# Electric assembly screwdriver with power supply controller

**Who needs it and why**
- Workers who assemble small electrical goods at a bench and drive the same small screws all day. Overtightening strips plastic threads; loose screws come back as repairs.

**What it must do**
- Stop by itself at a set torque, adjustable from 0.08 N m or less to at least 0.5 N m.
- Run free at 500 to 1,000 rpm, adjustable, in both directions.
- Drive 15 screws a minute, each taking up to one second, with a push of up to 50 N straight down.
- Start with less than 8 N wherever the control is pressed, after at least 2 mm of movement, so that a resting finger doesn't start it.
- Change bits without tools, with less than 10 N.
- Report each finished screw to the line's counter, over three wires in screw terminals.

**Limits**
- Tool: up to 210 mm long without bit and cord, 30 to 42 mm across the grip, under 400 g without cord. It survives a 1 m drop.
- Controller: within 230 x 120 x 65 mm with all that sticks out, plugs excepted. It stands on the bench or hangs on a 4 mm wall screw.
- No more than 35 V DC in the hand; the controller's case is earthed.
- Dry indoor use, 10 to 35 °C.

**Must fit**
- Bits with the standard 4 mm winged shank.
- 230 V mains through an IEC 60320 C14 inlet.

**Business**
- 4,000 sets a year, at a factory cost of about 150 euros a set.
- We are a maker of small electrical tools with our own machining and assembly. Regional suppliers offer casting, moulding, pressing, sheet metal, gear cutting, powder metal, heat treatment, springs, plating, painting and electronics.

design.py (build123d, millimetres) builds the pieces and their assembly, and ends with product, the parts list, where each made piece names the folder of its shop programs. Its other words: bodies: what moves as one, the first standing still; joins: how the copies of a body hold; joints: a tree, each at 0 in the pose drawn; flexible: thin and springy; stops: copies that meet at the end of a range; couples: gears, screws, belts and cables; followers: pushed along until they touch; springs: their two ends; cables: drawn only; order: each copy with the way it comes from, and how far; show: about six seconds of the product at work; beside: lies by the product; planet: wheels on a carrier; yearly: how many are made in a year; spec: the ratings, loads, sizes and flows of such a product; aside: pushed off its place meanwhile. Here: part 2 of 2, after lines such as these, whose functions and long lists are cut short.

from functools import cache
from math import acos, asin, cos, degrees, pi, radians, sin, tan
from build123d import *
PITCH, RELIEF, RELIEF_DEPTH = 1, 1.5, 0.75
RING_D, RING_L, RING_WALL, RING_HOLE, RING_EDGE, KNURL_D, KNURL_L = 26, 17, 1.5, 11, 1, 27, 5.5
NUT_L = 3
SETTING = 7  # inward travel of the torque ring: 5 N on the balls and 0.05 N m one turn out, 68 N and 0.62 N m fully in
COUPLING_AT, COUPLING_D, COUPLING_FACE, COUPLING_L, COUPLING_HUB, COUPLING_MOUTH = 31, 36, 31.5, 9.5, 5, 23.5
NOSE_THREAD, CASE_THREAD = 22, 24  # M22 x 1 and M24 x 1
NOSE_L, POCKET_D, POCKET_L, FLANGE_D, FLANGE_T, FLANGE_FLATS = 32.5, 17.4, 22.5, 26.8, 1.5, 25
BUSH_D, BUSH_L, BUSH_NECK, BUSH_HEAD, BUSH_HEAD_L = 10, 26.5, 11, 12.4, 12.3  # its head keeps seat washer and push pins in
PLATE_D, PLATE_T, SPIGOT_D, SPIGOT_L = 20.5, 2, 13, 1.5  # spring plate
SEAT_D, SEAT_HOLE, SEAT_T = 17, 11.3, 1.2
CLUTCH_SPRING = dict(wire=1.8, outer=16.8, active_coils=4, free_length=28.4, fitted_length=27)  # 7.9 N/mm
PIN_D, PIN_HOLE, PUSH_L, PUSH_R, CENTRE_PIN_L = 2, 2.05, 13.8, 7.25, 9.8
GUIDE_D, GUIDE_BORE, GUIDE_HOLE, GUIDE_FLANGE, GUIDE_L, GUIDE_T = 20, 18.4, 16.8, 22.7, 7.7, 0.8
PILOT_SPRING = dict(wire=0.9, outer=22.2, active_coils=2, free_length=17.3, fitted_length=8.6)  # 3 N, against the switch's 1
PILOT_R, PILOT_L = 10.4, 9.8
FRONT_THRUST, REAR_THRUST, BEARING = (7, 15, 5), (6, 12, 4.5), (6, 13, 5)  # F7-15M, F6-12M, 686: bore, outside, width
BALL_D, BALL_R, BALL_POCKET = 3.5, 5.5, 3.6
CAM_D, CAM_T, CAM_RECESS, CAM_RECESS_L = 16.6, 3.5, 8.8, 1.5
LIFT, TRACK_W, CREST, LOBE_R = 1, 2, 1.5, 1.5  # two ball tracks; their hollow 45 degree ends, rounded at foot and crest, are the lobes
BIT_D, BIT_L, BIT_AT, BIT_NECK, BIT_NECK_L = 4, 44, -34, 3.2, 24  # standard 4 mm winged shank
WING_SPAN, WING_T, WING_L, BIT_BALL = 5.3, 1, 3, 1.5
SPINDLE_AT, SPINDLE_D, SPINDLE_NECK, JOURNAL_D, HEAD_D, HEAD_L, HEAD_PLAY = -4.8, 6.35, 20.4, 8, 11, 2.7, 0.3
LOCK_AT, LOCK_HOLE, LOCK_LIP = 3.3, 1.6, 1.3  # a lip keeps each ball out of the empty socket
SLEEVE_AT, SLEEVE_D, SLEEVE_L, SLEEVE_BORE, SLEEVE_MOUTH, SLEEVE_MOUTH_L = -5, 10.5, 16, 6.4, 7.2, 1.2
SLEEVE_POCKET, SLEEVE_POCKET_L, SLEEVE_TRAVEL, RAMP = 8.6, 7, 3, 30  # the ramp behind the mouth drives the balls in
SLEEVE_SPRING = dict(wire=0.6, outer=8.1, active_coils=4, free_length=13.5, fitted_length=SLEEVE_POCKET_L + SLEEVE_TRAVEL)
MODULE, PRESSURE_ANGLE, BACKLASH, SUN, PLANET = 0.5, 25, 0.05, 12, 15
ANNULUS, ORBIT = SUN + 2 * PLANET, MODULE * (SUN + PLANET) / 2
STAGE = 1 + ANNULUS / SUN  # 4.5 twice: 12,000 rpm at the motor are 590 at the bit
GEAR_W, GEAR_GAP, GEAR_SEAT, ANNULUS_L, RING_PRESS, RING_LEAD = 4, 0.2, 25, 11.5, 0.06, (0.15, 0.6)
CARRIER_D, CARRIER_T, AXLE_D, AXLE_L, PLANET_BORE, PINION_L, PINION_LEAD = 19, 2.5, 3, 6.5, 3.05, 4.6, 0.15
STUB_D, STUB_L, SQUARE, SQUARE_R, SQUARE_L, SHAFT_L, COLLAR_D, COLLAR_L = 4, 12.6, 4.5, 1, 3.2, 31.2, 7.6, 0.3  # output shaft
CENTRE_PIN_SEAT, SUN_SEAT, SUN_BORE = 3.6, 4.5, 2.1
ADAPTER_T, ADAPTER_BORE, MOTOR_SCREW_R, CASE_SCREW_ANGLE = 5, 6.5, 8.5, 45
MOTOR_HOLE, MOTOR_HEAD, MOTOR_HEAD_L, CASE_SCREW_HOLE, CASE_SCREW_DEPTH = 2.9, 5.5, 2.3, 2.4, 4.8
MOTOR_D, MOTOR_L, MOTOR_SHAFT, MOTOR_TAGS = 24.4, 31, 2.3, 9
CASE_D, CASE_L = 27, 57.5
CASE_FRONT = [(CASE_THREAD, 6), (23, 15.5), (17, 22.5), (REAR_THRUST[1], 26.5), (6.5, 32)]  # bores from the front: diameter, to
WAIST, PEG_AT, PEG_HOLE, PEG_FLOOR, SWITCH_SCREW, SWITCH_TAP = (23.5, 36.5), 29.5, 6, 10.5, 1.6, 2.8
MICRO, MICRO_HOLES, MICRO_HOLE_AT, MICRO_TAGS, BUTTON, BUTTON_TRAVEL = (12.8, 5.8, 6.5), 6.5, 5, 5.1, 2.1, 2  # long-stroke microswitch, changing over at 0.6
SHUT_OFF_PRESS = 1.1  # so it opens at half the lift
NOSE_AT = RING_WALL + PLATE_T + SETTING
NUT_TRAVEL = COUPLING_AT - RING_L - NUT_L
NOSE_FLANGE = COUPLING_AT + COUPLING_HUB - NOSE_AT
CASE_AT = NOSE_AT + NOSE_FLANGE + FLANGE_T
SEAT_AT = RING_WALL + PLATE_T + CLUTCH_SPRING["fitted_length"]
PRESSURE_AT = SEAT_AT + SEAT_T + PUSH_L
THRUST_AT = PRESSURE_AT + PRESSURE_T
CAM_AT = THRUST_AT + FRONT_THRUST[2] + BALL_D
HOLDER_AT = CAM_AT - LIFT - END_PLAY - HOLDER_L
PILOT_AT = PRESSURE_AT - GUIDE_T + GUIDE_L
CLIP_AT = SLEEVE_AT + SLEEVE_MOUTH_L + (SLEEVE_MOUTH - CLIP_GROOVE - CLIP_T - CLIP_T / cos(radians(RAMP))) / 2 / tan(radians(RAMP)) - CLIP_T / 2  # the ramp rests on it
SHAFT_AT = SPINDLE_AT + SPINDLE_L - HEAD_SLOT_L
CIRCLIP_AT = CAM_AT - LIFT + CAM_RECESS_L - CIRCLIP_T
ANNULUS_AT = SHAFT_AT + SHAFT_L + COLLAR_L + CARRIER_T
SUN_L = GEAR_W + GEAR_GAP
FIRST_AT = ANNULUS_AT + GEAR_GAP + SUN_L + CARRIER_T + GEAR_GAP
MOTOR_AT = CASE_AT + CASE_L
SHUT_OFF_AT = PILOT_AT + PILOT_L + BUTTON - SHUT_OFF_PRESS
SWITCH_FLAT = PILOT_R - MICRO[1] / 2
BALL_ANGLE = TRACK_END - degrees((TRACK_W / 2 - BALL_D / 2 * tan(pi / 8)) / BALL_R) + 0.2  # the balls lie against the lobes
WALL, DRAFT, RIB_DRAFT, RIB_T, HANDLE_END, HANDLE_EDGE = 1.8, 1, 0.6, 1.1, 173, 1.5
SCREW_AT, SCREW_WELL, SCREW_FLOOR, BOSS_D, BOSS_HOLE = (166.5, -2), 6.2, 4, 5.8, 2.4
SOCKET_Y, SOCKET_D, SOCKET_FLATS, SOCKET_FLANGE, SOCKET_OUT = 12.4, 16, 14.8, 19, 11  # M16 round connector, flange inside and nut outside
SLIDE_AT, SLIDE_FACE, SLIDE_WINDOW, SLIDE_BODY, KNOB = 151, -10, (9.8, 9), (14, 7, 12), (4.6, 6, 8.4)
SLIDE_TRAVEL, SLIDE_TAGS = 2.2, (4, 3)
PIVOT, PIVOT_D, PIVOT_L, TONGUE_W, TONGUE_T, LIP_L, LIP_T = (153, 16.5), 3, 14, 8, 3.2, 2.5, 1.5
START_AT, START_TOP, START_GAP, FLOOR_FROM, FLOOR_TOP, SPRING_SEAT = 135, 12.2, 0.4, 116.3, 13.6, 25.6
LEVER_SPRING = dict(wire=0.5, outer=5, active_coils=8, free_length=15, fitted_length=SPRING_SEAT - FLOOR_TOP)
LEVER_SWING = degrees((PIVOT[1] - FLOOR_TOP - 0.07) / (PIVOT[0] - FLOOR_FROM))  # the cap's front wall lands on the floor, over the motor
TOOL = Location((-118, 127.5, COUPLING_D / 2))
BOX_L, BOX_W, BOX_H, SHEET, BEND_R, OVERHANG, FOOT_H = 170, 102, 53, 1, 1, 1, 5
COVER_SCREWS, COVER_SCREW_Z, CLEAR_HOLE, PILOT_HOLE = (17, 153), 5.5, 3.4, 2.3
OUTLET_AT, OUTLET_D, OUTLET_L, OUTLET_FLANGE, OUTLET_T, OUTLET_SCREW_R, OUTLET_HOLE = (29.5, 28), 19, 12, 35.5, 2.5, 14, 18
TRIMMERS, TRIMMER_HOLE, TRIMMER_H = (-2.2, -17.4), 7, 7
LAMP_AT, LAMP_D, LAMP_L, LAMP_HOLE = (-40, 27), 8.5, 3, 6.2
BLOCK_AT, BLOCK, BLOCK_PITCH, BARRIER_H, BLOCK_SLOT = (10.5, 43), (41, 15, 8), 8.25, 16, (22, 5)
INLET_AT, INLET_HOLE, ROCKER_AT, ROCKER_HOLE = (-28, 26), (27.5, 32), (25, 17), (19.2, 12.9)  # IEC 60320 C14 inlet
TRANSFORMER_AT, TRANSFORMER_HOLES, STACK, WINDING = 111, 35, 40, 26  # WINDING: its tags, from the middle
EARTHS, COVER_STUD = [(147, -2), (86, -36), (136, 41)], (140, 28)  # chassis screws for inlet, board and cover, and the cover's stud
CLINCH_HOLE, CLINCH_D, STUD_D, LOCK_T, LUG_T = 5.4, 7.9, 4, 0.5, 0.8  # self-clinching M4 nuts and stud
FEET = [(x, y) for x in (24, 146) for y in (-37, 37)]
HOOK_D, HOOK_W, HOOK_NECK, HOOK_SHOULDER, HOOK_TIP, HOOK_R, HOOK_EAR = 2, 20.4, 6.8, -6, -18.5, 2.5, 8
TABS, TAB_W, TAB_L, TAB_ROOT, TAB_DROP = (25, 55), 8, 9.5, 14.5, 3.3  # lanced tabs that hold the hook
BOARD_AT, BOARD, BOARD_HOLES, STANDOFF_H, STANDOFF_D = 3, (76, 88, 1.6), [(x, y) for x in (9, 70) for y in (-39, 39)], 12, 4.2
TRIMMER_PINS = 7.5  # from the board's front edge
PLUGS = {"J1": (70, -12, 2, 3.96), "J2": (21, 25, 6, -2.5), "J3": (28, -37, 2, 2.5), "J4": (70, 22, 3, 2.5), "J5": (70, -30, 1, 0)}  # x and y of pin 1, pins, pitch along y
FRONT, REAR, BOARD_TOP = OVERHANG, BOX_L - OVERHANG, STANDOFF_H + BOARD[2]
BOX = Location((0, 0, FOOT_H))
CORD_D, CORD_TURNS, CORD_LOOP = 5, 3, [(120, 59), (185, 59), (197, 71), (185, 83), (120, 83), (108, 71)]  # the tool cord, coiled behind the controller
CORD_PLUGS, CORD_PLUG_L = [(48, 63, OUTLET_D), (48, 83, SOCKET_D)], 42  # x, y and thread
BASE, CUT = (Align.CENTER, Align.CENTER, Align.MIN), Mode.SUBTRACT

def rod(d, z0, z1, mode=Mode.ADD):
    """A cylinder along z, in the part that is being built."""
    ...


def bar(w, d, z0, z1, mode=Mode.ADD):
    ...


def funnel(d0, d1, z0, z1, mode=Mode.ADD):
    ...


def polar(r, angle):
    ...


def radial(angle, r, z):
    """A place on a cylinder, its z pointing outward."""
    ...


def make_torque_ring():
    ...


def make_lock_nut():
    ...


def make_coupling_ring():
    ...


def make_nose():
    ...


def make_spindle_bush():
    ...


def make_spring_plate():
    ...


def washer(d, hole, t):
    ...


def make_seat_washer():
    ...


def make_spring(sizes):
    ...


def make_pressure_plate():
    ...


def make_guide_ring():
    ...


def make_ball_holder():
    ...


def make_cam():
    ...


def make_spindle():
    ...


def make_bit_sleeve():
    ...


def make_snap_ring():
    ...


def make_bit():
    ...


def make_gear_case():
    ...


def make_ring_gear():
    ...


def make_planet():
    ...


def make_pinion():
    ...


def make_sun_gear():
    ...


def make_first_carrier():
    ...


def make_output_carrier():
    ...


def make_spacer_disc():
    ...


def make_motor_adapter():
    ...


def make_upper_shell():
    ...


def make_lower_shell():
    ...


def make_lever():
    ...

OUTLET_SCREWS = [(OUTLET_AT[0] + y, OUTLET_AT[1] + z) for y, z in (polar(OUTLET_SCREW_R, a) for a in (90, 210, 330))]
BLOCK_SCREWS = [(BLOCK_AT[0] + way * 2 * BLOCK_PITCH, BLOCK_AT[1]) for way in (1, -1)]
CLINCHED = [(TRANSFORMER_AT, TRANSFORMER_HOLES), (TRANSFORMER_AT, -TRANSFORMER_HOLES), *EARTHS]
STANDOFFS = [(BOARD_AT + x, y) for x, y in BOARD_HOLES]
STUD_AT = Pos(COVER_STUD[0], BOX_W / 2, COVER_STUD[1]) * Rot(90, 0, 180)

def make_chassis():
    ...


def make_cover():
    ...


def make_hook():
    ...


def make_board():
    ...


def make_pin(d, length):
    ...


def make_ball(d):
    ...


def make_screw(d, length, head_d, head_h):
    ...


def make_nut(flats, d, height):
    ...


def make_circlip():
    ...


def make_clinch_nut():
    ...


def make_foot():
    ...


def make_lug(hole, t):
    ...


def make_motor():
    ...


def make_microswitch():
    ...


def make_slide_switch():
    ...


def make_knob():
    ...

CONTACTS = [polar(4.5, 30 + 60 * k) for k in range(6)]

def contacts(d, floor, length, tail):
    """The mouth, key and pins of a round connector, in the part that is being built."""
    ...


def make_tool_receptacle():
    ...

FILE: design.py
def make_outlet():
    with BuildPart() as part:
        rod(SOCKET_D, -7, 0)
        rod(OUTLET_FLANGE, 0, OUTLET_T)
        rod(OUTLET_D - 1, 0, OUTLET_L)
        for z in range(int(OUTLET_T) + 2, OUTLET_L):
            funnel(OUTLET_D - 1, OUTLET_D, z - 0.5, z)
            funnel(OUTLET_D, OUTLET_D - 1, z, z + 0.5)
        contacts(OUTLET_D, OUTLET_T, OUTLET_L, 7)
        with PolarLocations(OUTLET_SCREW_R, 3, 90):
            rod(3.2, 0, OUTLET_T, CUT)
    return part.part


def make_cord_plug(d):
    with BuildPart() as part:
        rod(d + 2, 0, 10)
        rod(d, 0, 8, CUT)
        rod(d - 3.2, 0, CORD_PLUG_L - 12)
        with Locations((0, 0, CORD_PLUG_L - 12)):
            Cone(CORD_D, CORD_D / 2 + 1, 12, align=BASE)
        with Locations((0, 1.8 - d / 2)):
            bar(2.2, 1.8, 0, 8, CUT)
        with Locations(*CONTACTS):
            rod(d / 8, 0, 8, CUT)
    return part.part


def make_lamp():
    with BuildPart() as part:
        Cone(LAMP_D / 2, LAMP_D / 2 - 0.7, LAMP_L, align=BASE)
        rod(6, -10, 0)
        with GridLocations(2.5, 0, 2, 1):
            bar(0.5, 0.5, -14, -10)
    return part.part


def make_trimmer():
    """Stands on the board at z = 0, its two end pins on the y axis, its rotor facing -x."""
    face = FRONT + 0.3 - BOARD_AT - TRIMMER_PINS
    with BuildPart() as part:
        with Locations((-2.5, 0)):
            bar(4.5, 10, 0.8, TRIMMER_H)
        with Locations((0, 2.5), (0, -2.5), (-5, 0)):
            bar(0.8, 1, 0, 3)
        with Locations(Pos(0, 0, TRIMMER_H) * Rot(0, 90, 0)):
            rod(10.2, -4.75, -0.25)
            rod(6, face, -4.75)
            with PolarLocations(0, 2, angular_range=180):
                bar(4.4, 0.9, face, face + 1.5, CUT)
    return part.part


def make_terminal_block():
    length, height, base = BLOCK
    with BuildPart() as part:
        bar(length, height, 0, base)
        with GridLocations(BLOCK_PITCH, 0, 4, 1):
            bar(1.2, height, base, BARRIER_H)
        with GridLocations(BLOCK_PITCH, 0, 3, 1):
            bar(2.5, 0.8, -8, 0)
            with Locations((0, 0, base)):
                add(make_screw(3, 4, 5.6, 2.4))
        with GridLocations(4 * BLOCK_PITCH, 0, 2, 1):
            rod(CLEAR_HOLE, 0, base, CUT)
    return part.part


def make_inlet():
    width, height = INLET_HOLE
    with BuildPart() as part:
        bar(width + 3.5, height + 4, 0, 2.5)
        bar(width - 0.2, height - 0.2, -22, 0)
        with BuildSketch(Plane.XZ):
            Polygon((-width / 2 - 0.5, -SHEET - 0.1), (-width / 2 + 0.2, -7), (width / 2 - 0.2, -7), (width / 2 + 0.5, -SHEET - 0.1), align=None)
        extrude(amount=4, both=True)
        with BuildSketch(Plane.XY.offset(2.5)):
            with Locations((0, 6)):
                mouth = Rectangle(24.5, 16.5)
            chamfer(mouth.vertices().group_by(Axis.Y)[-1], 4)
        extrude(amount=-17, mode=CUT)
        with Locations((-7, 4), (7, 4), (0, 8)):
            bar(2, 4, -15, 0)
            bar(0.8, 4.8, -29, -22)
        with Locations((0, -10)):
            bar(24, 9, 2.5, 3.5)
    return part.part


def make_rocker():
    with BuildPart() as part:
        bar(19, 12.7, -11, 0)
        bar(21, 15, 0, 2)
        with BuildSketch(Plane.XZ):
            Polygon((-8, 2), (8, 2), (8, 5), (-8, 3), align=None)
        extrude(amount=5, both=True)
        with GridLocations(7, 0, 2, 1):
            bar(0.8, 4.8, -17, -11)
    return part.part


def make_transformer():
    with BuildPart() as part:
        bar(STACK, 59, 0, 48.5)
        bar(STACK, 2 * TRANSFORMER_HOLES + 10, 0, SHEET)
        with BuildSketch(Plane.YZ):
            with Locations((0, 24)):
                RectangleRounded(37, 28, 4)
        extrude(amount=WINDING + 3, both=True)
        with GridLocations(2 * WINDING, 16, 2, 2):
            bar(0.8, 3, 37, 43)
        with GridLocations(0, 2 * TRANSFORMER_HOLES, 1, 2):
            rod(4.5, 0, SHEET, CUT)
    return part.part


# ---- Places


def station(x, turn=0.0):
    """On the tool's axis, so far behind the torque ring's face."""
    return TOOL * Location(Plane.YZ.offset(x)) * Rot(0, 0, turn)


def front(y, z):
    return BOX * Location(Plane((FRONT, y, z), x_dir=(0, -1, 0), z_dir=(-1, 0, 0)))


def rear(y, z):
    return BOX * Location(Plane((REAR, y, z), x_dir=(0, 1, 0), z_dir=(1, 0, 0)))


THREE = [Pos(*polar(ORBIT, a)) for a in (0, 120, 240)]
LEVER = TOOL * Pos(*PIVOT) * Rot(-90, 0, 0)
START = TOOL * Pos(START_AT, START_TOP) * Rot(-90, 0, 0)
SHUT_OFF = TOOL * Location(Plane((SHUT_OFF_AT, PILOT_R, 0), x_dir=(0, 0, 1), z_dir=(-1, 0, 0)))
SLIDE = TOOL * Pos(SLIDE_AT, SLIDE_FACE) * Rot(90, 0, 0)

SOCKET = station(HANDLE_END - WALL - SOCKET_FLANGE / 2 * tan(radians(DRAFT))) * Pos(SOCKET_Y, 0)
CASE_SCREWS = [station(MOTOR_AT - ADAPTER_T / 2) * radial(a, CASE_D / 2, 0) * Rot(0, 0, 180) for a in (CASE_SCREW_ANGLE, -CASE_SCREW_ANGLE)]
EARTH_LUGS = [BOX * Pos(*at, SHEET + LOCK_T) * Rot(0, 0, turn) for at, turn in zip(EARTHS, (-90, 90, -35))] + [BOX * STUD_AT * Pos(0, 0, SHEET + LOCK_T)]
TRANSFORMER = BOX * Pos(TRANSFORMER_AT, 0, SHEET)
CORD_ENDS = [Pos(x, y, d / 2 + 1) * Rot(0, 90, 0) for x, y, d in CORD_PLUGS]

if __name__ == "__main__":
    planet, axle, button, microswitch = make_planet(), make_pin(AXLE_D, AXLE_L), make_pin(1.6, BUTTON + 1), make_microswitch()
    tapping, long_tapping, m4 = make_screw(2.9, 9.5, 5.5, 2.4), make_screw(2.9, 13, 5.5, 2.4), make_screw(4, 5, 8, 3.1)
    toothed = washer(8, 4.3, LOCK_T)  # drawn without its teeth
    assembly = Compound(children=[
        BOX * make_chassis(),  # Chassis-1
        BOX * make_cover(),  # Cover-1
        *[BOX * Pos(x, way * BOX_W / 2, COVER_SCREW_Z) * Rot(-90 * way, 0, 0) * tapping for x in COVER_SCREWS for way in (-1, 1)],  # Cover screw
        BOX * Pos(0, 0, SHEET - TAB_DROP + HOOK_D / 2) * make_hook(),  # Hook-1
        *[BOX * Pos(*at) * make_foot() for at in FEET],  # Foot
        front(*OUTLET_AT) * make_outlet(),  # Controller receptacle-1
        *[front(*at) * Pos(0, 0, OUTLET_T) * tapping for at in OUTLET_SCREWS],  # Receptacle screw
        front(*LAMP_AT) * make_lamp(),  # Lamp-1
        front(*LAMP_AT) * Pos(0, 0, -SHEET - 3.2) * make_nut(10, 6, 3.2),  # Lamp nut-1
        rear(*BLOCK_AT) * make_terminal_block(),  # Terminal block-1
        *[rear(*at) * Pos(0, 0, BLOCK[2]) * long_tapping for at in BLOCK_SCREWS],  # Block screw
        rear(*INLET_AT) * make_inlet(),  # Mains inlet-1
        rear(*ROCKER_AT) * make_rocker(),  # Mains switch-1
        TRANSFORMER * make_transformer(),  # Transformer-1
        *[BOX * Pos(*at) * Rot(180, 0, 0) * make_clinch_nut() for at in CLINCHED],  # Clinch nut
        *[BOX * Pos(*at, 2 * SHEET) * toothed for at in CLINCHED[:2]],  # Transformer washer
        *[BOX * Pos(*at, 2 * SHEET + LOCK_T) * m4 for at in CLINCHED[:2]],  # Transformer screw
        *[place * make_lug(4.3, LUG_T) for place in EARTH_LUGS],  # Earth lug
        *[place * Pos(0, 0, -LOCK_T) * toothed for place in EARTH_LUGS],  # Toothed washer
        *[place * Pos(0, 0, LUG_T) * m4 for place in EARTH_LUGS[:3]],  # Earth screw
        BOX * STUD_AT * make_pin(STUD_D, 8),  # Earth stud-1
        EARTH_LUGS[3] * Pos(0, 0, LUG_T) * make_nut(7, STUD_D, 3.2),  # Earth nut-1
        *[BOX * Pos(*at) * washer(STANDOFF_D, 3, STANDOFF_H) for at in STANDOFFS],  # Standoff
        BOX * Pos(BOARD_AT, 0, STANDOFF_H) * make_board(),  # Control board-1
        *[BOX * Pos(BOARD_AT + TRIMMER_PINS, y, BOARD_TOP) * make_trimmer() for y in TRIMMERS],  # Trimmer
        *[BOX * Pos(*at, BOARD_TOP) * make_screw(3, 6, 5.6, 2.4) for at in STANDOFFS],  # Board screw
        CORD_ENDS[0] * make_cord_plug(OUTLET_D),  # Controller plug-1
        CORD_ENDS[1] * make_cord_plug(SOCKET_D),  # Tool plug-1
        TOOL * make_lower_shell(),  # Lower shell-1
        TOOL * make_upper_shell(),  # Upper shell-1
        TOOL * Pos(*SCREW_AT, SCREW_FLOOR) * long_tapping,  # Handle screw-1
        LEVER * make_lever(),  # Lever-1
        START * Pos(0, 0, FLOOR_TOP - START_TOP) * make_spring(LEVER_SPRING),  # Lever spring-1
        START * microswitch,  # Start switch-1
        START * Pos(0, 0, -1) * button,  # Start button-1
        SLIDE * make_slide_switch(),  # Direction switch-1
        SLIDE * make_knob(),  # Direction knob-1
        SOCKET * make_tool_receptacle(),  # Tool receptacle-1
        station(HANDLE_END) * Pos(SOCKET_Y, 0) * make_nut(SOCKET_FLANGE, SOCKET_D, 2.5),  # Receptacle nut-1

        station(COUPLING_AT) * make_coupling_ring(),  # Coupling ring-1
        station(0) * make_torque_ring(),  # Torque ring-1
        station(RING_L) * make_lock_nut(),  # Lock nut-1
        station(NOSE_AT) * make_nose(),  # Nose-1
        station(NOSE_AT + NOSE_L - BUSH_L) * make_spindle_bush(),  # Spindle bush-1
        station(RING_WALL) * make_spring_plate(),  # Spring plate-1
        station(RING_WALL + PLATE_T) * make_spring(CLUTCH_SPRING),  # Clutch spring-1
        station(SEAT_AT) * make_seat_washer(),  # Seat washer-1
        *[station(SEAT_AT + SEAT_T, a) * Pos(PUSH_R, 0) * make_pin(PIN_D, PUSH_L) for a in (0, 120, 240)],  # Push pin
        station(PRESSURE_AT) * make_pressure_plate(),  # Pressure plate-1
        station(PRESSURE_AT - GUIDE_T) * make_guide_ring(),  # Guide ring-1
        station(NOSE_AT + NOSE_L) * make_spring(PILOT_SPRING),  # Pilot spring-1
        station(PILOT_AT) * Pos(PILOT_R, 0) * make_pin(PIN_D, PILOT_L),  # Pilot pin-1
        SHUT_OFF * microswitch,  # Shut-off switch-1
        SHUT_OFF * Pos(0, 0, -1 - SHUT_OFF_PRESS) * button,  # Shut-off button-1
        *[station(SHUT_OFF_AT + MICRO_HOLE_AT) * Pos(0, way * MICRO_HOLES / 2) * radial(0, SWITCH_FLAT + MICRO[1], 0) * make_screw(SWITCH_SCREW, 8, 3.2, 1.3) for way in (1, -1)],  # Switch screw
        station(THRUST_AT) * washer(FRONT_THRUST[1], FRONT_THRUST[0] + 0.2, 3.5),  # Front thrust cage-1
        station(THRUST_AT + 3.5) * washer(FRONT_THRUST[1] - 0.2, FRONT_THRUST[0], FRONT_THRUST[2] - 3.5),  # Front thrust race-1
        *[station(CAM_AT - BALL_D / 2, a) * Pos(BALL_R, 0) * make_ball(BALL_D) for a in (0, 180)],  # Clutch ball
        station(HOLDER_AT) * make_ball_holder(),  # Ball holder-1
        station(CAM_AT, -BALL_ANGLE) * make_cam(),  # Cam-1
        station(CIRCLIP_AT, 90 - BALL_ANGLE) * make_circlip(),  # Circlip-1
        station(CAM_AT + CAM_T) * washer(REAR_THRUST[1] - 0.2, REAR_THRUST[0], 1.5),  # Rear thrust race-1
        station(CAM_AT + CAM_T + 1.5) * washer(REAR_THRUST[1], REAR_THRUST[0] + 0.2, REAR_THRUST[2] - 1.5),  # Rear thrust cage-1
        station(SPINDLE_AT) * make_spindle(),  # Spindle-1
        station(SLEEVE_AT) * make_bit_sleeve(),  # Bit sleeve-1
        station(SLEEVE_AT + SLEEVE_L - SLEEVE_POCKET_L) * make_spring(SLEEVE_SPRING),  # Sleeve spring-1
        station(SLEEVE_AT + SLEEVE_L + SLEEVE_TRAVEL) * washer(12, 6.4, 1.6),  # Sleeve washer-1
        station(CLIP_AT) * make_snap_ring(),  # Snap ring-1
        *[station(SPINDLE_AT + LOCK_AT, a) * Pos((SLEEVE_BORE - BIT_BALL) / 2 - 0.03, 0) * make_ball(BIT_BALL) for a in (0, 180)],  # Bit ball
        station(BIT_AT) * make_bit(),  # Bit-1
        station(CASE_AT) * make_gear_case(),  # Gear case-1
        station(SHAFT_AT + SHAFT_L - BEARING[2]) * washer(BEARING[1], 8.2, BEARING[2]),  # Bearing outer ring-1
        station(SHAFT_AT + SHAFT_L - BEARING[2]) * washer(8.2, BEARING[0], BEARING[2]),  # Bearing inner ring-1
        station(SHAFT_AT, -BALL_ANGLE) * make_output_carrier(),  # Output carrier-1
        station(ANNULUS_AT, -BALL_ANGLE) * make_ring_gear(),  # Ring gear-1
        station(ANNULUS_AT - CENTRE_PIN_SEAT + 0.2) * make_pin(PIN_D, CENTRE_PIN_L),  # Centre pin-1
        station(ANNULUS_AT + GEAR_GAP, -BALL_ANGLE) * make_sun_gear(),  # Sun gear-1
        station(ANNULUS_AT + GEAR_GAP + SUN_L, -BALL_ANGLE) * make_first_carrier(),  # First carrier-1
        *[station(x, -BALL_ANGLE) * place * planet for x in (FIRST_AT, ANNULUS_AT + GEAR_GAP) for place in THREE],  # Planet
        *[station(x - CARRIER_T, -BALL_ANGLE) * place * axle for x in (FIRST_AT - GEAR_GAP, ANNULUS_AT) for place in THREE],  # Planet pin
        station(FIRST_AT, -BALL_ANGLE) * make_pinion(),  # Pinion-1
        station(ANNULUS_AT + ANNULUS_L) * make_spacer_disc(),  # Spacer disc-1
        station(MOTOR_AT - ADAPTER_T) * make_motor_adapter(),  # Motor adapter-1
        station(MOTOR_AT) * make_motor(),  # Motor-1
        station(FIRST_AT) * make_pin(MOTOR_SHAFT, MOTOR_AT + MOTOR_L + 2.5 - FIRST_AT),  # Motor shaft-1
        *[station(MOTOR_AT - ADAPTER_T + MOTOR_HEAD_L, a) * Pos(MOTOR_SCREW_R, 0) * Rot(180, 0, 0) * make_screw(2.5, 6, 5, 2.1) for a in (90, -90)],  # Motor screw
        CASE_SCREWS[0] * make_lug(2.2, 0.4),  # Ground lug-1
        *[place * Pos(0, 0, up) * make_screw(2, 5, 4, 1.6) for place, up in zip(CASE_SCREWS, (0.4, 0))],  # Case screw
    ])


def spot(place, *xyz):
    return list((place * Pos(*xyz)).position)


def copies(name, count, first=1):
    return [f"{name}-{k}" for k in range(first, first + count)]


def made(name, material, finish, **more):
    return {name: {"folder": name.lower().replace(" ", "_").replace("-", "_"), "material": material, "finish": finish, **more}}


def thread(male, d, pitch, z0, z1, x=0, y=0):
    return {"male": male, "d": d, "pitch": pitch, "from": [x, y, z0], "to": [x, y, z1]}


def lead(colour, d, *points):
    """A wire through points, each heading from the one before to the one after."""
    ways = [Vector(points[min(k + 1, len(points) - 1)]) - Vector(points[max(k - 1, 0)]) for k in range(len(points))]
    return {"d": d, "finish": f"{colour} plastic", "through": [["frame", at, list(way.normalized())] for at, way in zip(points, ways)]}


def in_tool(*points):
    return [spot(TOOL, *at) for at in points]


def in_box(*points):
    return [spot(BOX, *at) for at in points]


def tag(place, x, y, z, out=3):
    """A solder tag's tip, and a point in line behind it."""
    return [spot(place, x, y, z + 0.3), spot(place, x, y, z - out)]


def pad(plug, pin, rise=14):
    x, y, _, pitch = PLUGS[plug]
    return in_box(*[(BOARD_AT + x, y + (pin - 1) * pitch, BOARD_TOP + z) for z in (0, rise)])


def run(colour, d, start, *rest):
    return lead(colour, d, *start, *[at for points in rest[:-1] for at in points], *rest[-1][::-1])


def joint(name, kind, on, moves, at, axis=(1, 0, 0), **more):
    return {"name": name, "type": kind, "on": on, "moves": moves, "at": at, "axis": list(axis), **more}


def put(names, way=None, travel=None):
    return {"put": [names] if isinstance(names, str) else names, **({"from": list(way), "travel": travel} if way else {})}


POLES = {"red": 2, "black": 3, "orange": 0, "yellow": 5, "white": 4, "green": 1}  # contact in both receptacles: motor +, motor -, 5 V, start, shut-off, ground
cup = lambda colour: tag(SOCKET, *CONTACTS[POLES[colour]], -8, 2)
slide_tag = lambda column, row: tag(SLIDE, column * SLIDE_TAGS[0], row * SLIDE_TAGS[1], -SLIDE_BODY[1] - 3, 1.5)
start_tag = lambda k: tag(START, k * MICRO_TAGS, 0, -MICRO[2] - 3.5, 1.5)
shut_off_tag = lambda k: in_tool(*[(SHUT_OFF_AT + MICRO[2] + 2.5, y, k * MICRO_TAGS) for y in (PILOT_R + 0.6, 14)])
motor_tag = lambda side: in_tool(*[(MOTOR_AT + MOTOR_L + x, 0, side * MOTOR_TAGS) for x in (3.7, 8)])
past_motor = lambda z: in_tool((100, 14.5, z * 0.7), (111, 10.7, z), (126, 10.7, z), (142, 10.7, z))
winding = lambda end, side: in_box(*[(TRANSFORMER_AT + end * x, side * 8, z) for x, z in ((WINDING, 43.7), (WINDING + 4, 47))])
lug = lambda place, hole: [spot(place, x * hole, 0, 0.3 * hole) for x in (2.5, 4)]
COIL = [(*CORD_LOOP[k % 6], CORD_D * (0.5 + k / 6)) for k in range(6 * CORD_TURNS - 1)]

CABLES = [
    run("dark grey", CORD_D, tag(CORD_ENDS[0], 0, 0, CORD_PLUG_L - 1, -7), COIL, tag(CORD_ENDS[1], 0, 0, CORD_PLUG_L - 1, -7)),
    run("brown", 2, tag(rear(*INLET_AT), -7, 4, -29), in_box((139, -30, 16), (143.5, -15, 14), (144, 12, 17)), tag(rear(*ROCKER_AT), -3.5, 0, -17)),
    run("brown", 2, tag(rear(*ROCKER_AT), 3.5, 0, -17), in_box((144, 24, 30)), winding(1, 1)),
    run("blue", 2, tag(rear(*INLET_AT), 7, 4, -29), in_box((137, -21, 42)), winding(1, -1)),
    run("green", 2, tag(rear(*INLET_AT), 0, 8, -29), in_box((134, -26, 22), (141, -26, 6)), lug(EARTH_LUGS[0], 4.3)),
    run("green", 2, lug(EARTH_LUGS[2], 4.3), in_box((147, 36, 18), (145, 42, 42), (120, 43, 46), (110, 44, 35)), lug(EARTH_LUGS[3], 4.3)),
    run("green", 1.6, pad("J5", 1, 6), in_box((82, -22, 16)), lug(EARTH_LUGS[1], 4.3)),
    # Wires to the board end in plugs, and mains tags are sleeved; neither is drawn
    *[run("yellow", 1.6, winding(-1, side), pad("J1", pin)) for side, pin in ((-1, 1), (1, 2))],
    *[run(colour, 1.2, pad("J2", k + 1), tag(front(*OUTLET_AT), *CONTACTS[POLES[colour]], -11, 5)) for k, colour in enumerate(POLES)],
    *[run(colour, 1.2, pad("J3", pin), tag(front(*LAMP_AT), x, 0, -14)) for colour, pin, x in (("red", 1, 1.25), ("black", 2, -1.25))],
    *[run("grey", 1.2, pad("J4", k + 2), in_box((90, 34 + 2 * k, 38), (130, 34 + 2 * k, 42)), tag(rear(*BLOCK_AT), k * BLOCK_PITCH, 0, -8, 8)) for k in (-1, 0, 1)],
    run("red", 1.1, cup("red"), slide_tag(0, 1)),
    run("black", 1.1, cup("black"), slide_tag(0, -1)),
    *[run(colour, 1.1, motor_tag(side), slide_tag(-1, side)) for colour, side in (("red", 1), ("black", -1))],
    *[run("blue", 0.8, slide_tag(-1, side), in_tool((SLIDE_AT, 2.5 + side / 2, 0)), slide_tag(1, -side)) for side in (1, -1)],
    run("orange", 1, cup("orange"), in_tool((146, 6, 1)), start_tag(1)),
    run("yellow", 1, cup("yellow"), in_tool((146, 5, -1.5), (140, -0.8, -1.5)), start_tag(0)),
    run("orange", 1, shut_off_tag(1), past_motor(8.5), in_tool((144, 4, 5)), start_tag(1)),
    run("white", 1, shut_off_tag(0), past_motor(-8.5), cup("white")),
    run("green", 1, lug(CASE_SCREWS[0], 2.2), past_motor(10)[1:], cup("green")),
]

AXIS, AHEAD, BEHIND, UP, DOWN = spot(TOOL, 0, 0, 0), (-1, 0, 0), (1, 0, 0), (0, 0, 1), (0, 0, -1)
SCREW_WAYS = [(0, *polar(1, a)) for a in (CASE_SCREW_ANGLE, -CASE_SCREW_ANGLE)]
PLANETS = [(k + 1, "first carrier" if k < 3 else "output", spot(station(0, -BALL_ANGLE) * THREE[k % 3], 0, 0, x)) for k, x in enumerate([FIRST_AT] * 3 + [ANNULUS_AT] * 3)]
TURN = 360 * STAGE**2  # of the motor, for one turn of the bit
TOP_TORQUE, MOTOR_TORQUE = 620, 46  # N mm: at the bit with the ring fully in, and the motor's short peak on 2.5 A, warm and at mains -10 %
ALUMINIUM, MILD, HARD = "aluminium 6061-T6", "free-cutting steel 11SMnPb30", "case-hardening steel 16MnCr5"
MICROSWITCH, MOTOR = "long-stroke subminiature microswitch 30 V 0.1 A, 0.74 N, 2 mm travel", "rare-earth DC motor 24 V 12000 rpm 15 W, stall torque 80 mN m, through shaft, with suppression capacitor"

product = {
    "name": "Electric screwdriver with power supply controller",
    "yearly": 4000,
    "pieces": {
        **made("Chassis", "steel DC01", "#e4e4e0 paint"), **made("Cover", "steel DC01", "#e4e4e0 paint"), **made("Hook", "stainless steel 304", "stainless steel", flexible=True),
        **made("Control board", "FR4", "green plastic"),  # only its trimmers are drawn, not the thyristor and fuse that guard the tool's voltage, nor its other soldered parts
        **made("Upper shell", "PC-ABS", "#e4e4e0 plastic"), **made("Lower shell", "PC-ABS", "#e4e4e0 plastic"), **made("Lever", "PC-ABS", "#e4e4e0 plastic"),
        **made("Coupling ring", ALUMINIUM, "aluminium", threads=[thread(False, NOSE_THREAD, PITCH, 0, COUPLING_HUB)]),
        **made("Torque ring", ALUMINIUM, "aluminium", threads=[thread(False, NOSE_THREAD, PITCH, RING_WALL + RELIEF, RING_L)]),
        **made("Lock nut", ALUMINIUM, "aluminium", threads=[thread(False, NOSE_THREAD, PITCH, 0, NUT_L)]),
        **made("Gear case", ALUMINIUM, "aluminium", threads=[thread(False, CASE_THREAD, PITCH, 0, CASE_FRONT[0][1])]), **made("Motor adapter", ALUMINIUM, "aluminium"),
        **made("Nose", MILD, "nickel", threads=[thread(True, NOSE_THREAD, PITCH, 0, NOSE_FLANGE - RELIEF), thread(True, CASE_THREAD, PITCH, NOSE_FLANGE + FLANGE_T + RELIEF, NOSE_L)]),
        **made("Spring plate", MILD, "steel"), **made("Guide ring", MILD, "steel"), **made("Bit sleeve", HARD, "nickel"), **made("Spindle bush", "phosphor bronze", "bronze"),
        **made("Seat washer", "spring steel", "steel"), **made("Spacer disc", "spring steel", "steel"),
        **made("Clutch spring", "spring steel", "steel"), **made("Pilot spring", "spring steel", "steel"),
        **made("Sleeve spring", "spring steel", "steel"), **made("Lever spring", "spring steel", "steel"),
        **made("Pressure plate", "bearing steel 100Cr6", "steel"), **made("Ball holder", HARD, "steel"), **made("Cam", HARD, "steel"),
        **made("Spindle", "alloy steel 42CrMo4", "steel"), **made("Output carrier", "alloy steel 42CrMo4", "steel"), **made("Pinion", "alloy steel 42CrMo4", "steel"),
        **made("Ring gear", "sintered steel", "steel"), **made("Planet", HARD, "steel"), **made("Sun gear", HARD, "steel"), **made("First carrier", MILD, "steel"),
        "Cover screw": {"bought": "TAPPING 2.9x9.5"}, "Receptacle screw": {"bought": "TAPPING 2.9x9.5"},
        "Block screw": {"bought": "TAPPING 2.9x13"}, "Handle screw": {"bought": "TAPPING 2.9x13"},
        "Clinch nut": {"bought": "CLINCH M4"}, "Earth stud": {"bought": "STUD M4x8"}, "Earth nut": {"bought": "ISO4032 M4"},
        "Transformer screw": {"bought": "ISO7045 M4x5"}, "Earth screw": {"bought": "ISO7045 M4x5"}, "Board screw": {"bought": "ISO7045 M3x6"},
        "Motor screw": {"bought": "ISO7045 M2.5x6"}, "Case screw": {"bought": "ISO7045 M2x5"}, "Switch screw": {"bought": "ISO7045 M1.6x8"},  # these go in with thread lock, and so does the nose
        "Foot": {"bought": "FOOT 12x5"}, "Standoff": {"bought": "STANDOFF M3x12"}, "Lamp nut": {"bought": "ISO4035 M6x0.75"}, "Sleeve washer": {"bought": "ISO7089 M6"},
        **{name: {"bought": f"hardened needle roller {d} x {length}", "material": "bearing steel 100Cr6", "finish": "steel"}
           for name, d, length in (("Planet pin", AXLE_D, AXLE_L), ("Centre pin", PIN_D, CENTRE_PIN_L), ("Pilot pin", PIN_D, PILOT_L), ("Push pin", PIN_D, PUSH_L))},
        "Clutch ball": {"bought": "BALL 3.5"}, "Bit ball": {"bought": "BALL 1.5"}, "Mains switch": {"bought": "SWITCH rocker"},
        "Bearing outer ring": {"bought": "BEARING 686"}, "Bearing inner ring": {"bought": "BEARING 686"},
        # Each cage is drawn as one ring with its balls and its housing race
        **{name: {"bought": "thrust ball bearing F7-15M", "material": "bearing steel 100Cr6", "finish": "steel"} for name in ("Front thrust cage", "Front thrust race")},
        **{name: {"bought": "thrust ball bearing F6-12M", "material": "bearing steel 100Cr6", "finish": "steel"} for name in ("Rear thrust cage", "Rear thrust race")},
        **{name: {"bought": kind, "material": "spring steel", "finish": "blackened steel", "flexible": True}
           for name, kind in (("Snap ring", "round wire snap ring for a 1/4 inch shaft, wire 0.6"), ("Circlip", "circlip DIN 471 4 x 0.4"))},
        "Bit": {"bought": "cross-point bit no. 1, 4 mm winged shank, 44 long", "material": "tool steel O1", "finish": "steel"},
        "Motor": {"bought": MOTOR, "material": "steel", "finish": "zinc steel", "grams": 65, "threads": [thread(False, 2.5, 0.45, 0, 4.5, 0, way * MOTOR_SCREW_R) for way in (1, -1)]},

        "Motor shaft": {"bought": MOTOR, "material": "steel", "finish": "steel"},
        **{name: {"bought": MICROSWITCH, "material": "PBT-GF30", "finish": "black plastic"} for name in ("Start switch", "Start button", "Shut-off switch", "Shut-off button")},
        **{name: {"bought": "slide switch DPDT on-off-on 30 V 3 A, with detents", "material": "PA6", "finish": "light grey plastic"} for name in ("Direction switch", "Direction knob")},
        "Tool receptacle": {"bought": "round panel connector M16, rear mounted, 6 pins, 5 A", "material": "zinc", "finish": "nickel", "grams": 10, "threads": [thread(True, SOCKET_D, 1, 0, SOCKET_OUT)]},
        "Receptacle nut": {"bought": "connector nut M16 x 1", "material": "brass", "finish": "nickel", "threads": [thread(False, SOCKET_D, 1, 0, 2.5)]},
        "Controller receptacle": {"bought": "round flanged connector 19 mm, 6 pins, 5 A", "material": "zinc", "finish": "nickel", "grams": 22},
        "Controller plug": {"bought": "round plug 19 mm, 6 poles, on the tool cord", "material": "zinc", "finish": "nickel", "grams": 25},
        "Tool plug": {"bought": "round plug M16, 6 poles, on the tool cord", "material": "zinc", "finish": "nickel", "grams": 18},
        "Lamp": {"bought": "panel LED lamp 6 mm, 2 V 10 mA", "material": "PC", "finish": "#cfe6cf plastic", "threads": [thread(True, 6, 0.75, 0, -10)]},
        "Trimmer": {"bought": "trimmer potentiometer 10 mm, 100 kohm, side adjust", "material": "PA6", "finish": "light grey plastic"},
        "Terminal block": {"bought": "feed-through barrier terminal block, 3 ways, 8.25 mm pitch", "material": "PBT-GF30 V0", "finish": "light grey plastic"},
        "Mains inlet": {"bought": "IEC 60320 C14 snap-in inlet with two fuses 250 V 0.5 A", "material": "PA6 V0", "finish": "black plastic"},
        "Transformer": {"bought": "safety transformer EI 57/40, 230 V to 30 V, 40 VA, with thermal fuse", "material": "steel", "finish": "zinc steel", "grams": 880},
        **{name: {"bought": "toothed lock washer DIN 6797 A 4.3", "material": "spring steel", "finish": "zinc steel"} for name in ("Toothed washer", "Transformer washer")},
        "Earth lug": {"bought": "ring terminal M4", "material": "copper", "finish": "tin"}, "Ground lug": {"bought": "ring terminal M2", "material": "copper", "finish": "tin"},
    },
    "bodies": {  # loose pins, rings, washers and races stand with what they move with
        "frame": ["Chassis-1"],  # with the tool's housing, which is held in the hand; the mains rocker and the trimmers are drawn fixed
        "lever": ["Lever-1"], "start button": ["Start button-1"], "direction": ["Direction knob-1"],
        "rotor": ["Motor shaft-1", "Pinion-1"],
        "first carrier": ["First carrier-1", "Sun gear-1", *copies("Planet pin", 3)],
        "output": ["Output carrier-1", *copies("Planet pin", 3, 4), "Centre pin-1", "Bearing inner ring-1", "Rear thrust race-1", "Cam-1", "Circlip-1"],
        **{f"planet {k}": [f"Planet-{k}"] for k, *_ in PLANETS},
        "spindle": ["Spindle-1", "Ball holder-1", "Sleeve washer-1", "Snap ring-1", *copies("Bit ball", 2), "Bit-1"],  # the bit pulls out while the sleeve is back
        "sleeve": ["Bit sleeve-1"],
        "balls": [*copies("Clutch ball", 2), "Front thrust race-1"],
        "plate": ["Pressure plate-1", "Front thrust cage-1", "Guide ring-1", *copies("Push pin", 3), "Seat washer-1", "Pilot pin-1"],
        "shut-off button": ["Shut-off button-1"],
        "torque ring": ["Torque ring-1", "Spring plate-1"], "lock nut": ["Lock nut-1"],
    },
    "joins": [
        *[[foot, "Chassis-1", "glue"] for foot in copies("Foot", 4)],
        *[[post, "Chassis-1", "press"] for post in copies("Standoff", 4) + copies("Clinch nut", 5)], ["Earth stud-1", "Cover-1", "press"],  # self-clinched before coating
        ["Hook-1", "Chassis-1", "snap"], ["Mains inlet-1", "Chassis-1", "snap"], ["Mains switch-1", "Chassis-1", "snap"],
        *[[trimmer, "Control board-1", "solder"] for trimmer in copies("Trimmer", 2)],
        ["Ring gear-1", "Gear case-1", "press"], ["Bearing inner ring-1", "Output carrier-1", "press"],
        ["Pinion-1", "Motor shaft-1", "press"], ["Sun gear-1", "First carrier-1", "press"],
        *[[f"Planet pin-{k}", "First carrier-1" if k < 4 else "Output carrier-1", "press"] for k, *_ in PLANETS],
        ["Snap ring-1", "Spindle-1", "snap"], ["Circlip-1", "Output carrier-1", "snap"], ["Spindle bush-1", "Nose-1", "press"],
    ],
    "joints": [
        joint("lever", "hinge", "frame", "lever", spot(LEVER, 0, 0, 0), UP, range=[0, LEVER_SWING]),
        joint("start", "slide", "frame", "start button", spot(START, 0, 0, 0), (0, -1, 0), range=[0, BUTTON_TRAVEL]),
        joint("direction", "slide", "frame", "direction", spot(SLIDE, 0, 0, 0), range=[-SLIDE_TRAVEL, SLIDE_TRAVEL], holds_by=["Direction knob-1", "Direction switch-1"]),
        joint("motor", "hinge", "frame", "rotor", AXIS),
        joint("first carrier", "hinge", "frame", "first carrier", AXIS),
        joint("output", "hinge", "frame", "output", AXIS),
        *[joint(f"planet {k}", "hinge", on, f"planet {k}", at) for k, on, at in PLANETS],
        joint("clutch", "hinge", "output", "spindle", AXIS),  # held by the balls against the lobes, it slips only at the set torque
        joint("sleeve", "slide", "spindle", "sleeve", AXIS, range=[0, SLEEVE_TRAVEL]),
        joint("balls", "slide", "spindle", "balls", AXIS, AHEAD, range=[0, LIFT]),
        joint("plate", "slide", "frame", "plate", AXIS, AHEAD, range=[0, LIFT]),
        joint("shut-off", "slide", "frame", "shut-off button", spot(SHUT_OFF, 0, 0, 0), AHEAD, range=[SHUT_OFF_PRESS - BUTTON_TRAVEL, SHUT_OFF_PRESS]),
        # Nothing stops ring and nut outward: the nut follows the ring to its lowest setting, and both screw right off to change the spring
        joint("lock nut", "screw", "frame", "lock nut", AXIS, pitch=PITCH, range=[0, 360 * NUT_TRAVEL / PITCH]),
        joint("torque", "screw", "frame", "torque ring", AXIS, pitch=PITCH, range=[-360, 360 * SETTING / PITCH], after={"lock nut": 360 * SETTING / PITCH},
              holds_by=["Lock nut-1", "Torque ring-1"]),
    ],
    "stops": [
        {"joint": "lever", "at": 0, "between": ["Lever-1", "Upper shell-1"]}, {"joint": "lever", "at": LEVER_SWING, "between": ["Lever-1", "Upper shell-1"]},
        {"joint": "sleeve", "at": 0, "between": ["Bit sleeve-1", "Snap ring-1"]}, {"joint": "sleeve", "at": SLEEVE_TRAVEL, "between": ["Bit sleeve-1", "Sleeve washer-1"]},
        {"joint": "torque", "at": 360 * SETTING / PITCH, "between": ["Spring plate-1", "Nose-1"]},
        {"joint": "lock nut", "at": 360 * NUT_TRAVEL / PITCH, "between": ["Lock nut-1", "Coupling ring-1"]},
    ],
    "couples": [
        {"follows": "first carrier", "drive": "motor", "ratio": 1 / STAGE, "between": ["Planet-1", "Pinion-1"], "planet": True},
        {"follows": "output", "drive": "first carrier", "ratio": 1 / STAGE, "between": ["Planet-4", "Sun gear-1"], "planet": True},
        *[{"follows": f"planet {k}", "drive": on, "ratio": -ANNULUS / PLANET, "between": [f"Planet-{k}", "Ring gear-1"], "planet": True} for k, on, _ in PLANETS],
    ],
    "followers": [
        {"joint": "start", "between": ["Start button-1", "Lever-1"], "toward": -1},
        {"joint": "balls", "between": ["Clutch ball-1", "Cam-1"], "toward": -1},
        {"joint": "plate", "between": ["Front thrust cage-1", "Front thrust race-1"], "toward": -1},
        {"joint": "shut-off", "between": ["Shut-off button-1", "Pilot pin-1"], "toward": 1},
    ],
    "springs": [
        {"copy": "Lever spring-1", "from": ["frame", spot(TOOL, START_AT, FLOOR_TOP, 0)], "to": ["lever", spot(TOOL, START_AT, SPRING_SEAT, 0)]},
        {"copy": "Clutch spring-1", "from": ["torque ring", spot(TOOL, RING_WALL + PLATE_T, 0, 0)], "to": ["plate", spot(TOOL, SEAT_AT, 0, 0)]},
        {"copy": "Pilot spring-1", "from": ["frame", spot(TOOL, NOSE_AT + NOSE_L, 0, 0)], "to": ["plate", spot(TOOL, PILOT_AT - GUIDE_T, 0, 0)]},
        {"copy": "Sleeve spring-1", "from": ["sleeve", spot(TOOL, SLEEVE_AT + SLEEVE_L - SLEEVE_POCKET_L, 0, 0)], "to": ["spindle", spot(TOOL, SLEEVE_AT + SLEEVE_L + SLEEVE_TRAVEL, 0, 0)]},
    ],
    "cables": CABLES,
    "order": [
        put("Chassis-1"),
        put(copies("Standoff", 4) + copies("Clinch nut", 5), DOWN, 15), {"put": ["Hook-1"], "path": [[85, 0, 0], [0, 0, -10]]}, put(copies("Foot", 4), DOWN, 10),
        put("Transformer-1", UP, 60), put(copies("Transformer washer", 2) + copies("Toothed washer", 3), UP, 60), put(copies("Earth lug", 3), UP, 60),
        put(copies("Transformer screw", 2) + copies("Earth screw", 3), UP, 60),
        {"group": "board", "steps": [put("Control board-1"), put(copies("Trimmer", 2), UP, 15)]},
        {"put": ["@board"], "path": [[2, 0, 0], [0, 0, 50]]}, put(copies("Board screw", 4), UP, 50),
        put(["Controller receptacle-1", "Lamp-1"], AHEAD, 20), put(copies("Receptacle screw", 3), AHEAD, 15), {"put": ["Lamp nut-1"], "path": [[15, 0, 0], [0, 0, 40]]},
        put(["Mains inlet-1", "Mains switch-1", "Terminal block-1"], BEHIND, 35), put(copies("Block screw", 2), BEHIND, 20),
        {"group": "cover", "steps": [put("Cover-1"), put("Earth stud-1", (0, 1, 0), 10), *[put(name, (0, -1, 0), 10) for name in ("Toothed washer-4", "Earth lug-4", "Earth nut-1")]]},
        put("@cover", UP, 60), put(["Cover screw-1", "Cover screw-3"], (0, -1, 0), 12), put(["Cover screw-2", "Cover screw-4"], (0, 1, 0), 12),
        {"group": "output shaft", "steps": [put("Output carrier-1"), put(copies("Planet pin", 3, 4) + ["Centre pin-1"], BEHIND, 10), put(["Bearing outer ring-1", "Bearing inner ring-1"], AHEAD, 30)]},
        {"group": "first stage", "steps": [put("First carrier-1"), put("Sun gear-1", AHEAD, 10), put(copies("Planet pin", 3), BEHIND, 10)]},
        {"group": "motor", "steps": [put(["Motor-1", "Motor shaft-1"]), put("Motor adapter-1", AHEAD, 15), put(copies("Motor screw", 2), AHEAD, 15), put("Pinion-1", AHEAD, 10)]},  # the anvil backs the shaft's rear end
        {"group": "nose", "steps": [put("Nose-1"), put("Seat washer-1", AHEAD, 25), put("Spindle bush-1", AHEAD, 35), put(copies("Push pin", 3), BEHIND, 15)]},  # the bush is sized after pressing; grease holds the pins
        {"group": "drive", "steps": [
            put("Gear case-1"), put("Ring gear-1", BEHIND, 20), put("@output shaft", BEHIND, 50),  # gears and clutch are greased
            put(copies("Planet", 3, 4), BEHIND, 20), put("@first stage", BEHIND, 20), put(copies("Planet", 3), BEHIND, 15), put("Spacer disc-1", BEHIND, 10), put("@motor", BEHIND, 15),
            put("Ground lug-1", SCREW_WAYS[0], 10), put("Case screw-1", SCREW_WAYS[0], 10), put("Case screw-2", SCREW_WAYS[1], 10),
            put(["Rear thrust cage-1", "Rear thrust race-1"], AHEAD, 30), put("Cam-1", AHEAD, 25), put("Circlip-1", AHEAD, 25), put("Ball holder-1", AHEAD, 25), put(copies("Clutch ball", 2), AHEAD, 20),
            put(["Front thrust cage-1", "Front thrust race-1"], AHEAD, 20), put(["Pressure plate-1", "Pilot pin-1"], AHEAD, 30), put("Guide ring-1", AHEAD, 20),
            put("Pilot spring-1", AHEAD, 20), put("Spindle-1", AHEAD, 15), put("@nose", AHEAD, 50),
            put("Sleeve washer-1", AHEAD, 25), put("Sleeve spring-1", AHEAD, 25), put("Bit ball-1", (0, 1, 0), 15), put("Bit ball-2", (0, -1, 0), 15),
            put("Bit sleeve-1", AHEAD, 20), put("Snap ring-1", AHEAD, 10),
            put(["Shut-off switch-1", "Shut-off button-1"], (0, 1, 0), 12), put(copies("Switch screw", 2), (0, 1, 0), 12)]},
        {"group": "lever", "steps": [put("Lever-1"), put("Lever spring-1", (0, -1, 0), 15)]},

        {"group": "tool", "steps": [
            put("Lower shell-1"), put("@drive", UP, 30), put(["Start switch-1", "Start button-1"], UP, 30), put(["Direction switch-1", "Direction knob-1"], UP, 30),
            {**put("@lever", UP, 30), "aside": {"Start button-1": [0, -1, 0]}},  # the button is held in while the spring's end passes
            put("Tool receptacle-1", UP, 30), put("Upper shell-1", UP, 30), put("Handle screw-1", UP, 30), put("Coupling ring-1", AHEAD, 80),
            put("Receptacle nut-1", BEHIND, 15), put("Clutch spring-1", AHEAD, 70), put("Spring plate-1", AHEAD, 45),
            put("Lock nut-1", AHEAD, 60), put("Torque ring-1", AHEAD, 55),
            {**put("Bit-1", AHEAD, 20), "aside": {"Bit sleeve-1": [SLEEVE_TRAVEL, 0, 0], "Bit ball-1": [0, 0.35, 0], "Bit ball-2": [0, -0.35, 0]}}]},
        put("@tool", UP, 40), put(["Controller plug-1", "Tool plug-1"], UP, 40),
    ],
    "show": [
        {"move": {"lock nut": 720}, "seconds": 0.6}, {"move": {"torque": 720}, "seconds": 0.6},
        {"light": True, "seconds": 0.3}, {"move": {"direction": SLIDE_TRAVEL}, "seconds": 0.5}, {"move": {"lever": LEVER_SWING}, "seconds": 0.5},
        {"move": {"motor": -2 * TURN}, "seconds": 2, "steady": True},
        {"move": {"motor": -2.5 * TURN, "clutch": 180}, "seconds": 1, "steady": True},
        {"move": {"lever": 0}, "seconds": 0.5},
    ],
    "beside": ["Controller plug-1", "Tool plug-1"],
    "spec": {"volts": 230, "watts": 40, "use": "held", "drop_mm": 1000, "rpm": 12000,
             "work": [{"drive": "motor", "by": "motor", "out": "output", "travel": 360 / STAGE**2, "newtons": TOP_TORQUE, "rated": MOTOR_TORQUE}],
             "loads": [{"joint": "output", "newton_metres": TOP_TORQUE / 1000}, {"on": "Bit-1", "newtons": 60, "way": list(BEHIND)},
                       {"on": "Terminal block-1", "newtons": 80, "way": list(AHEAD)}]},
}
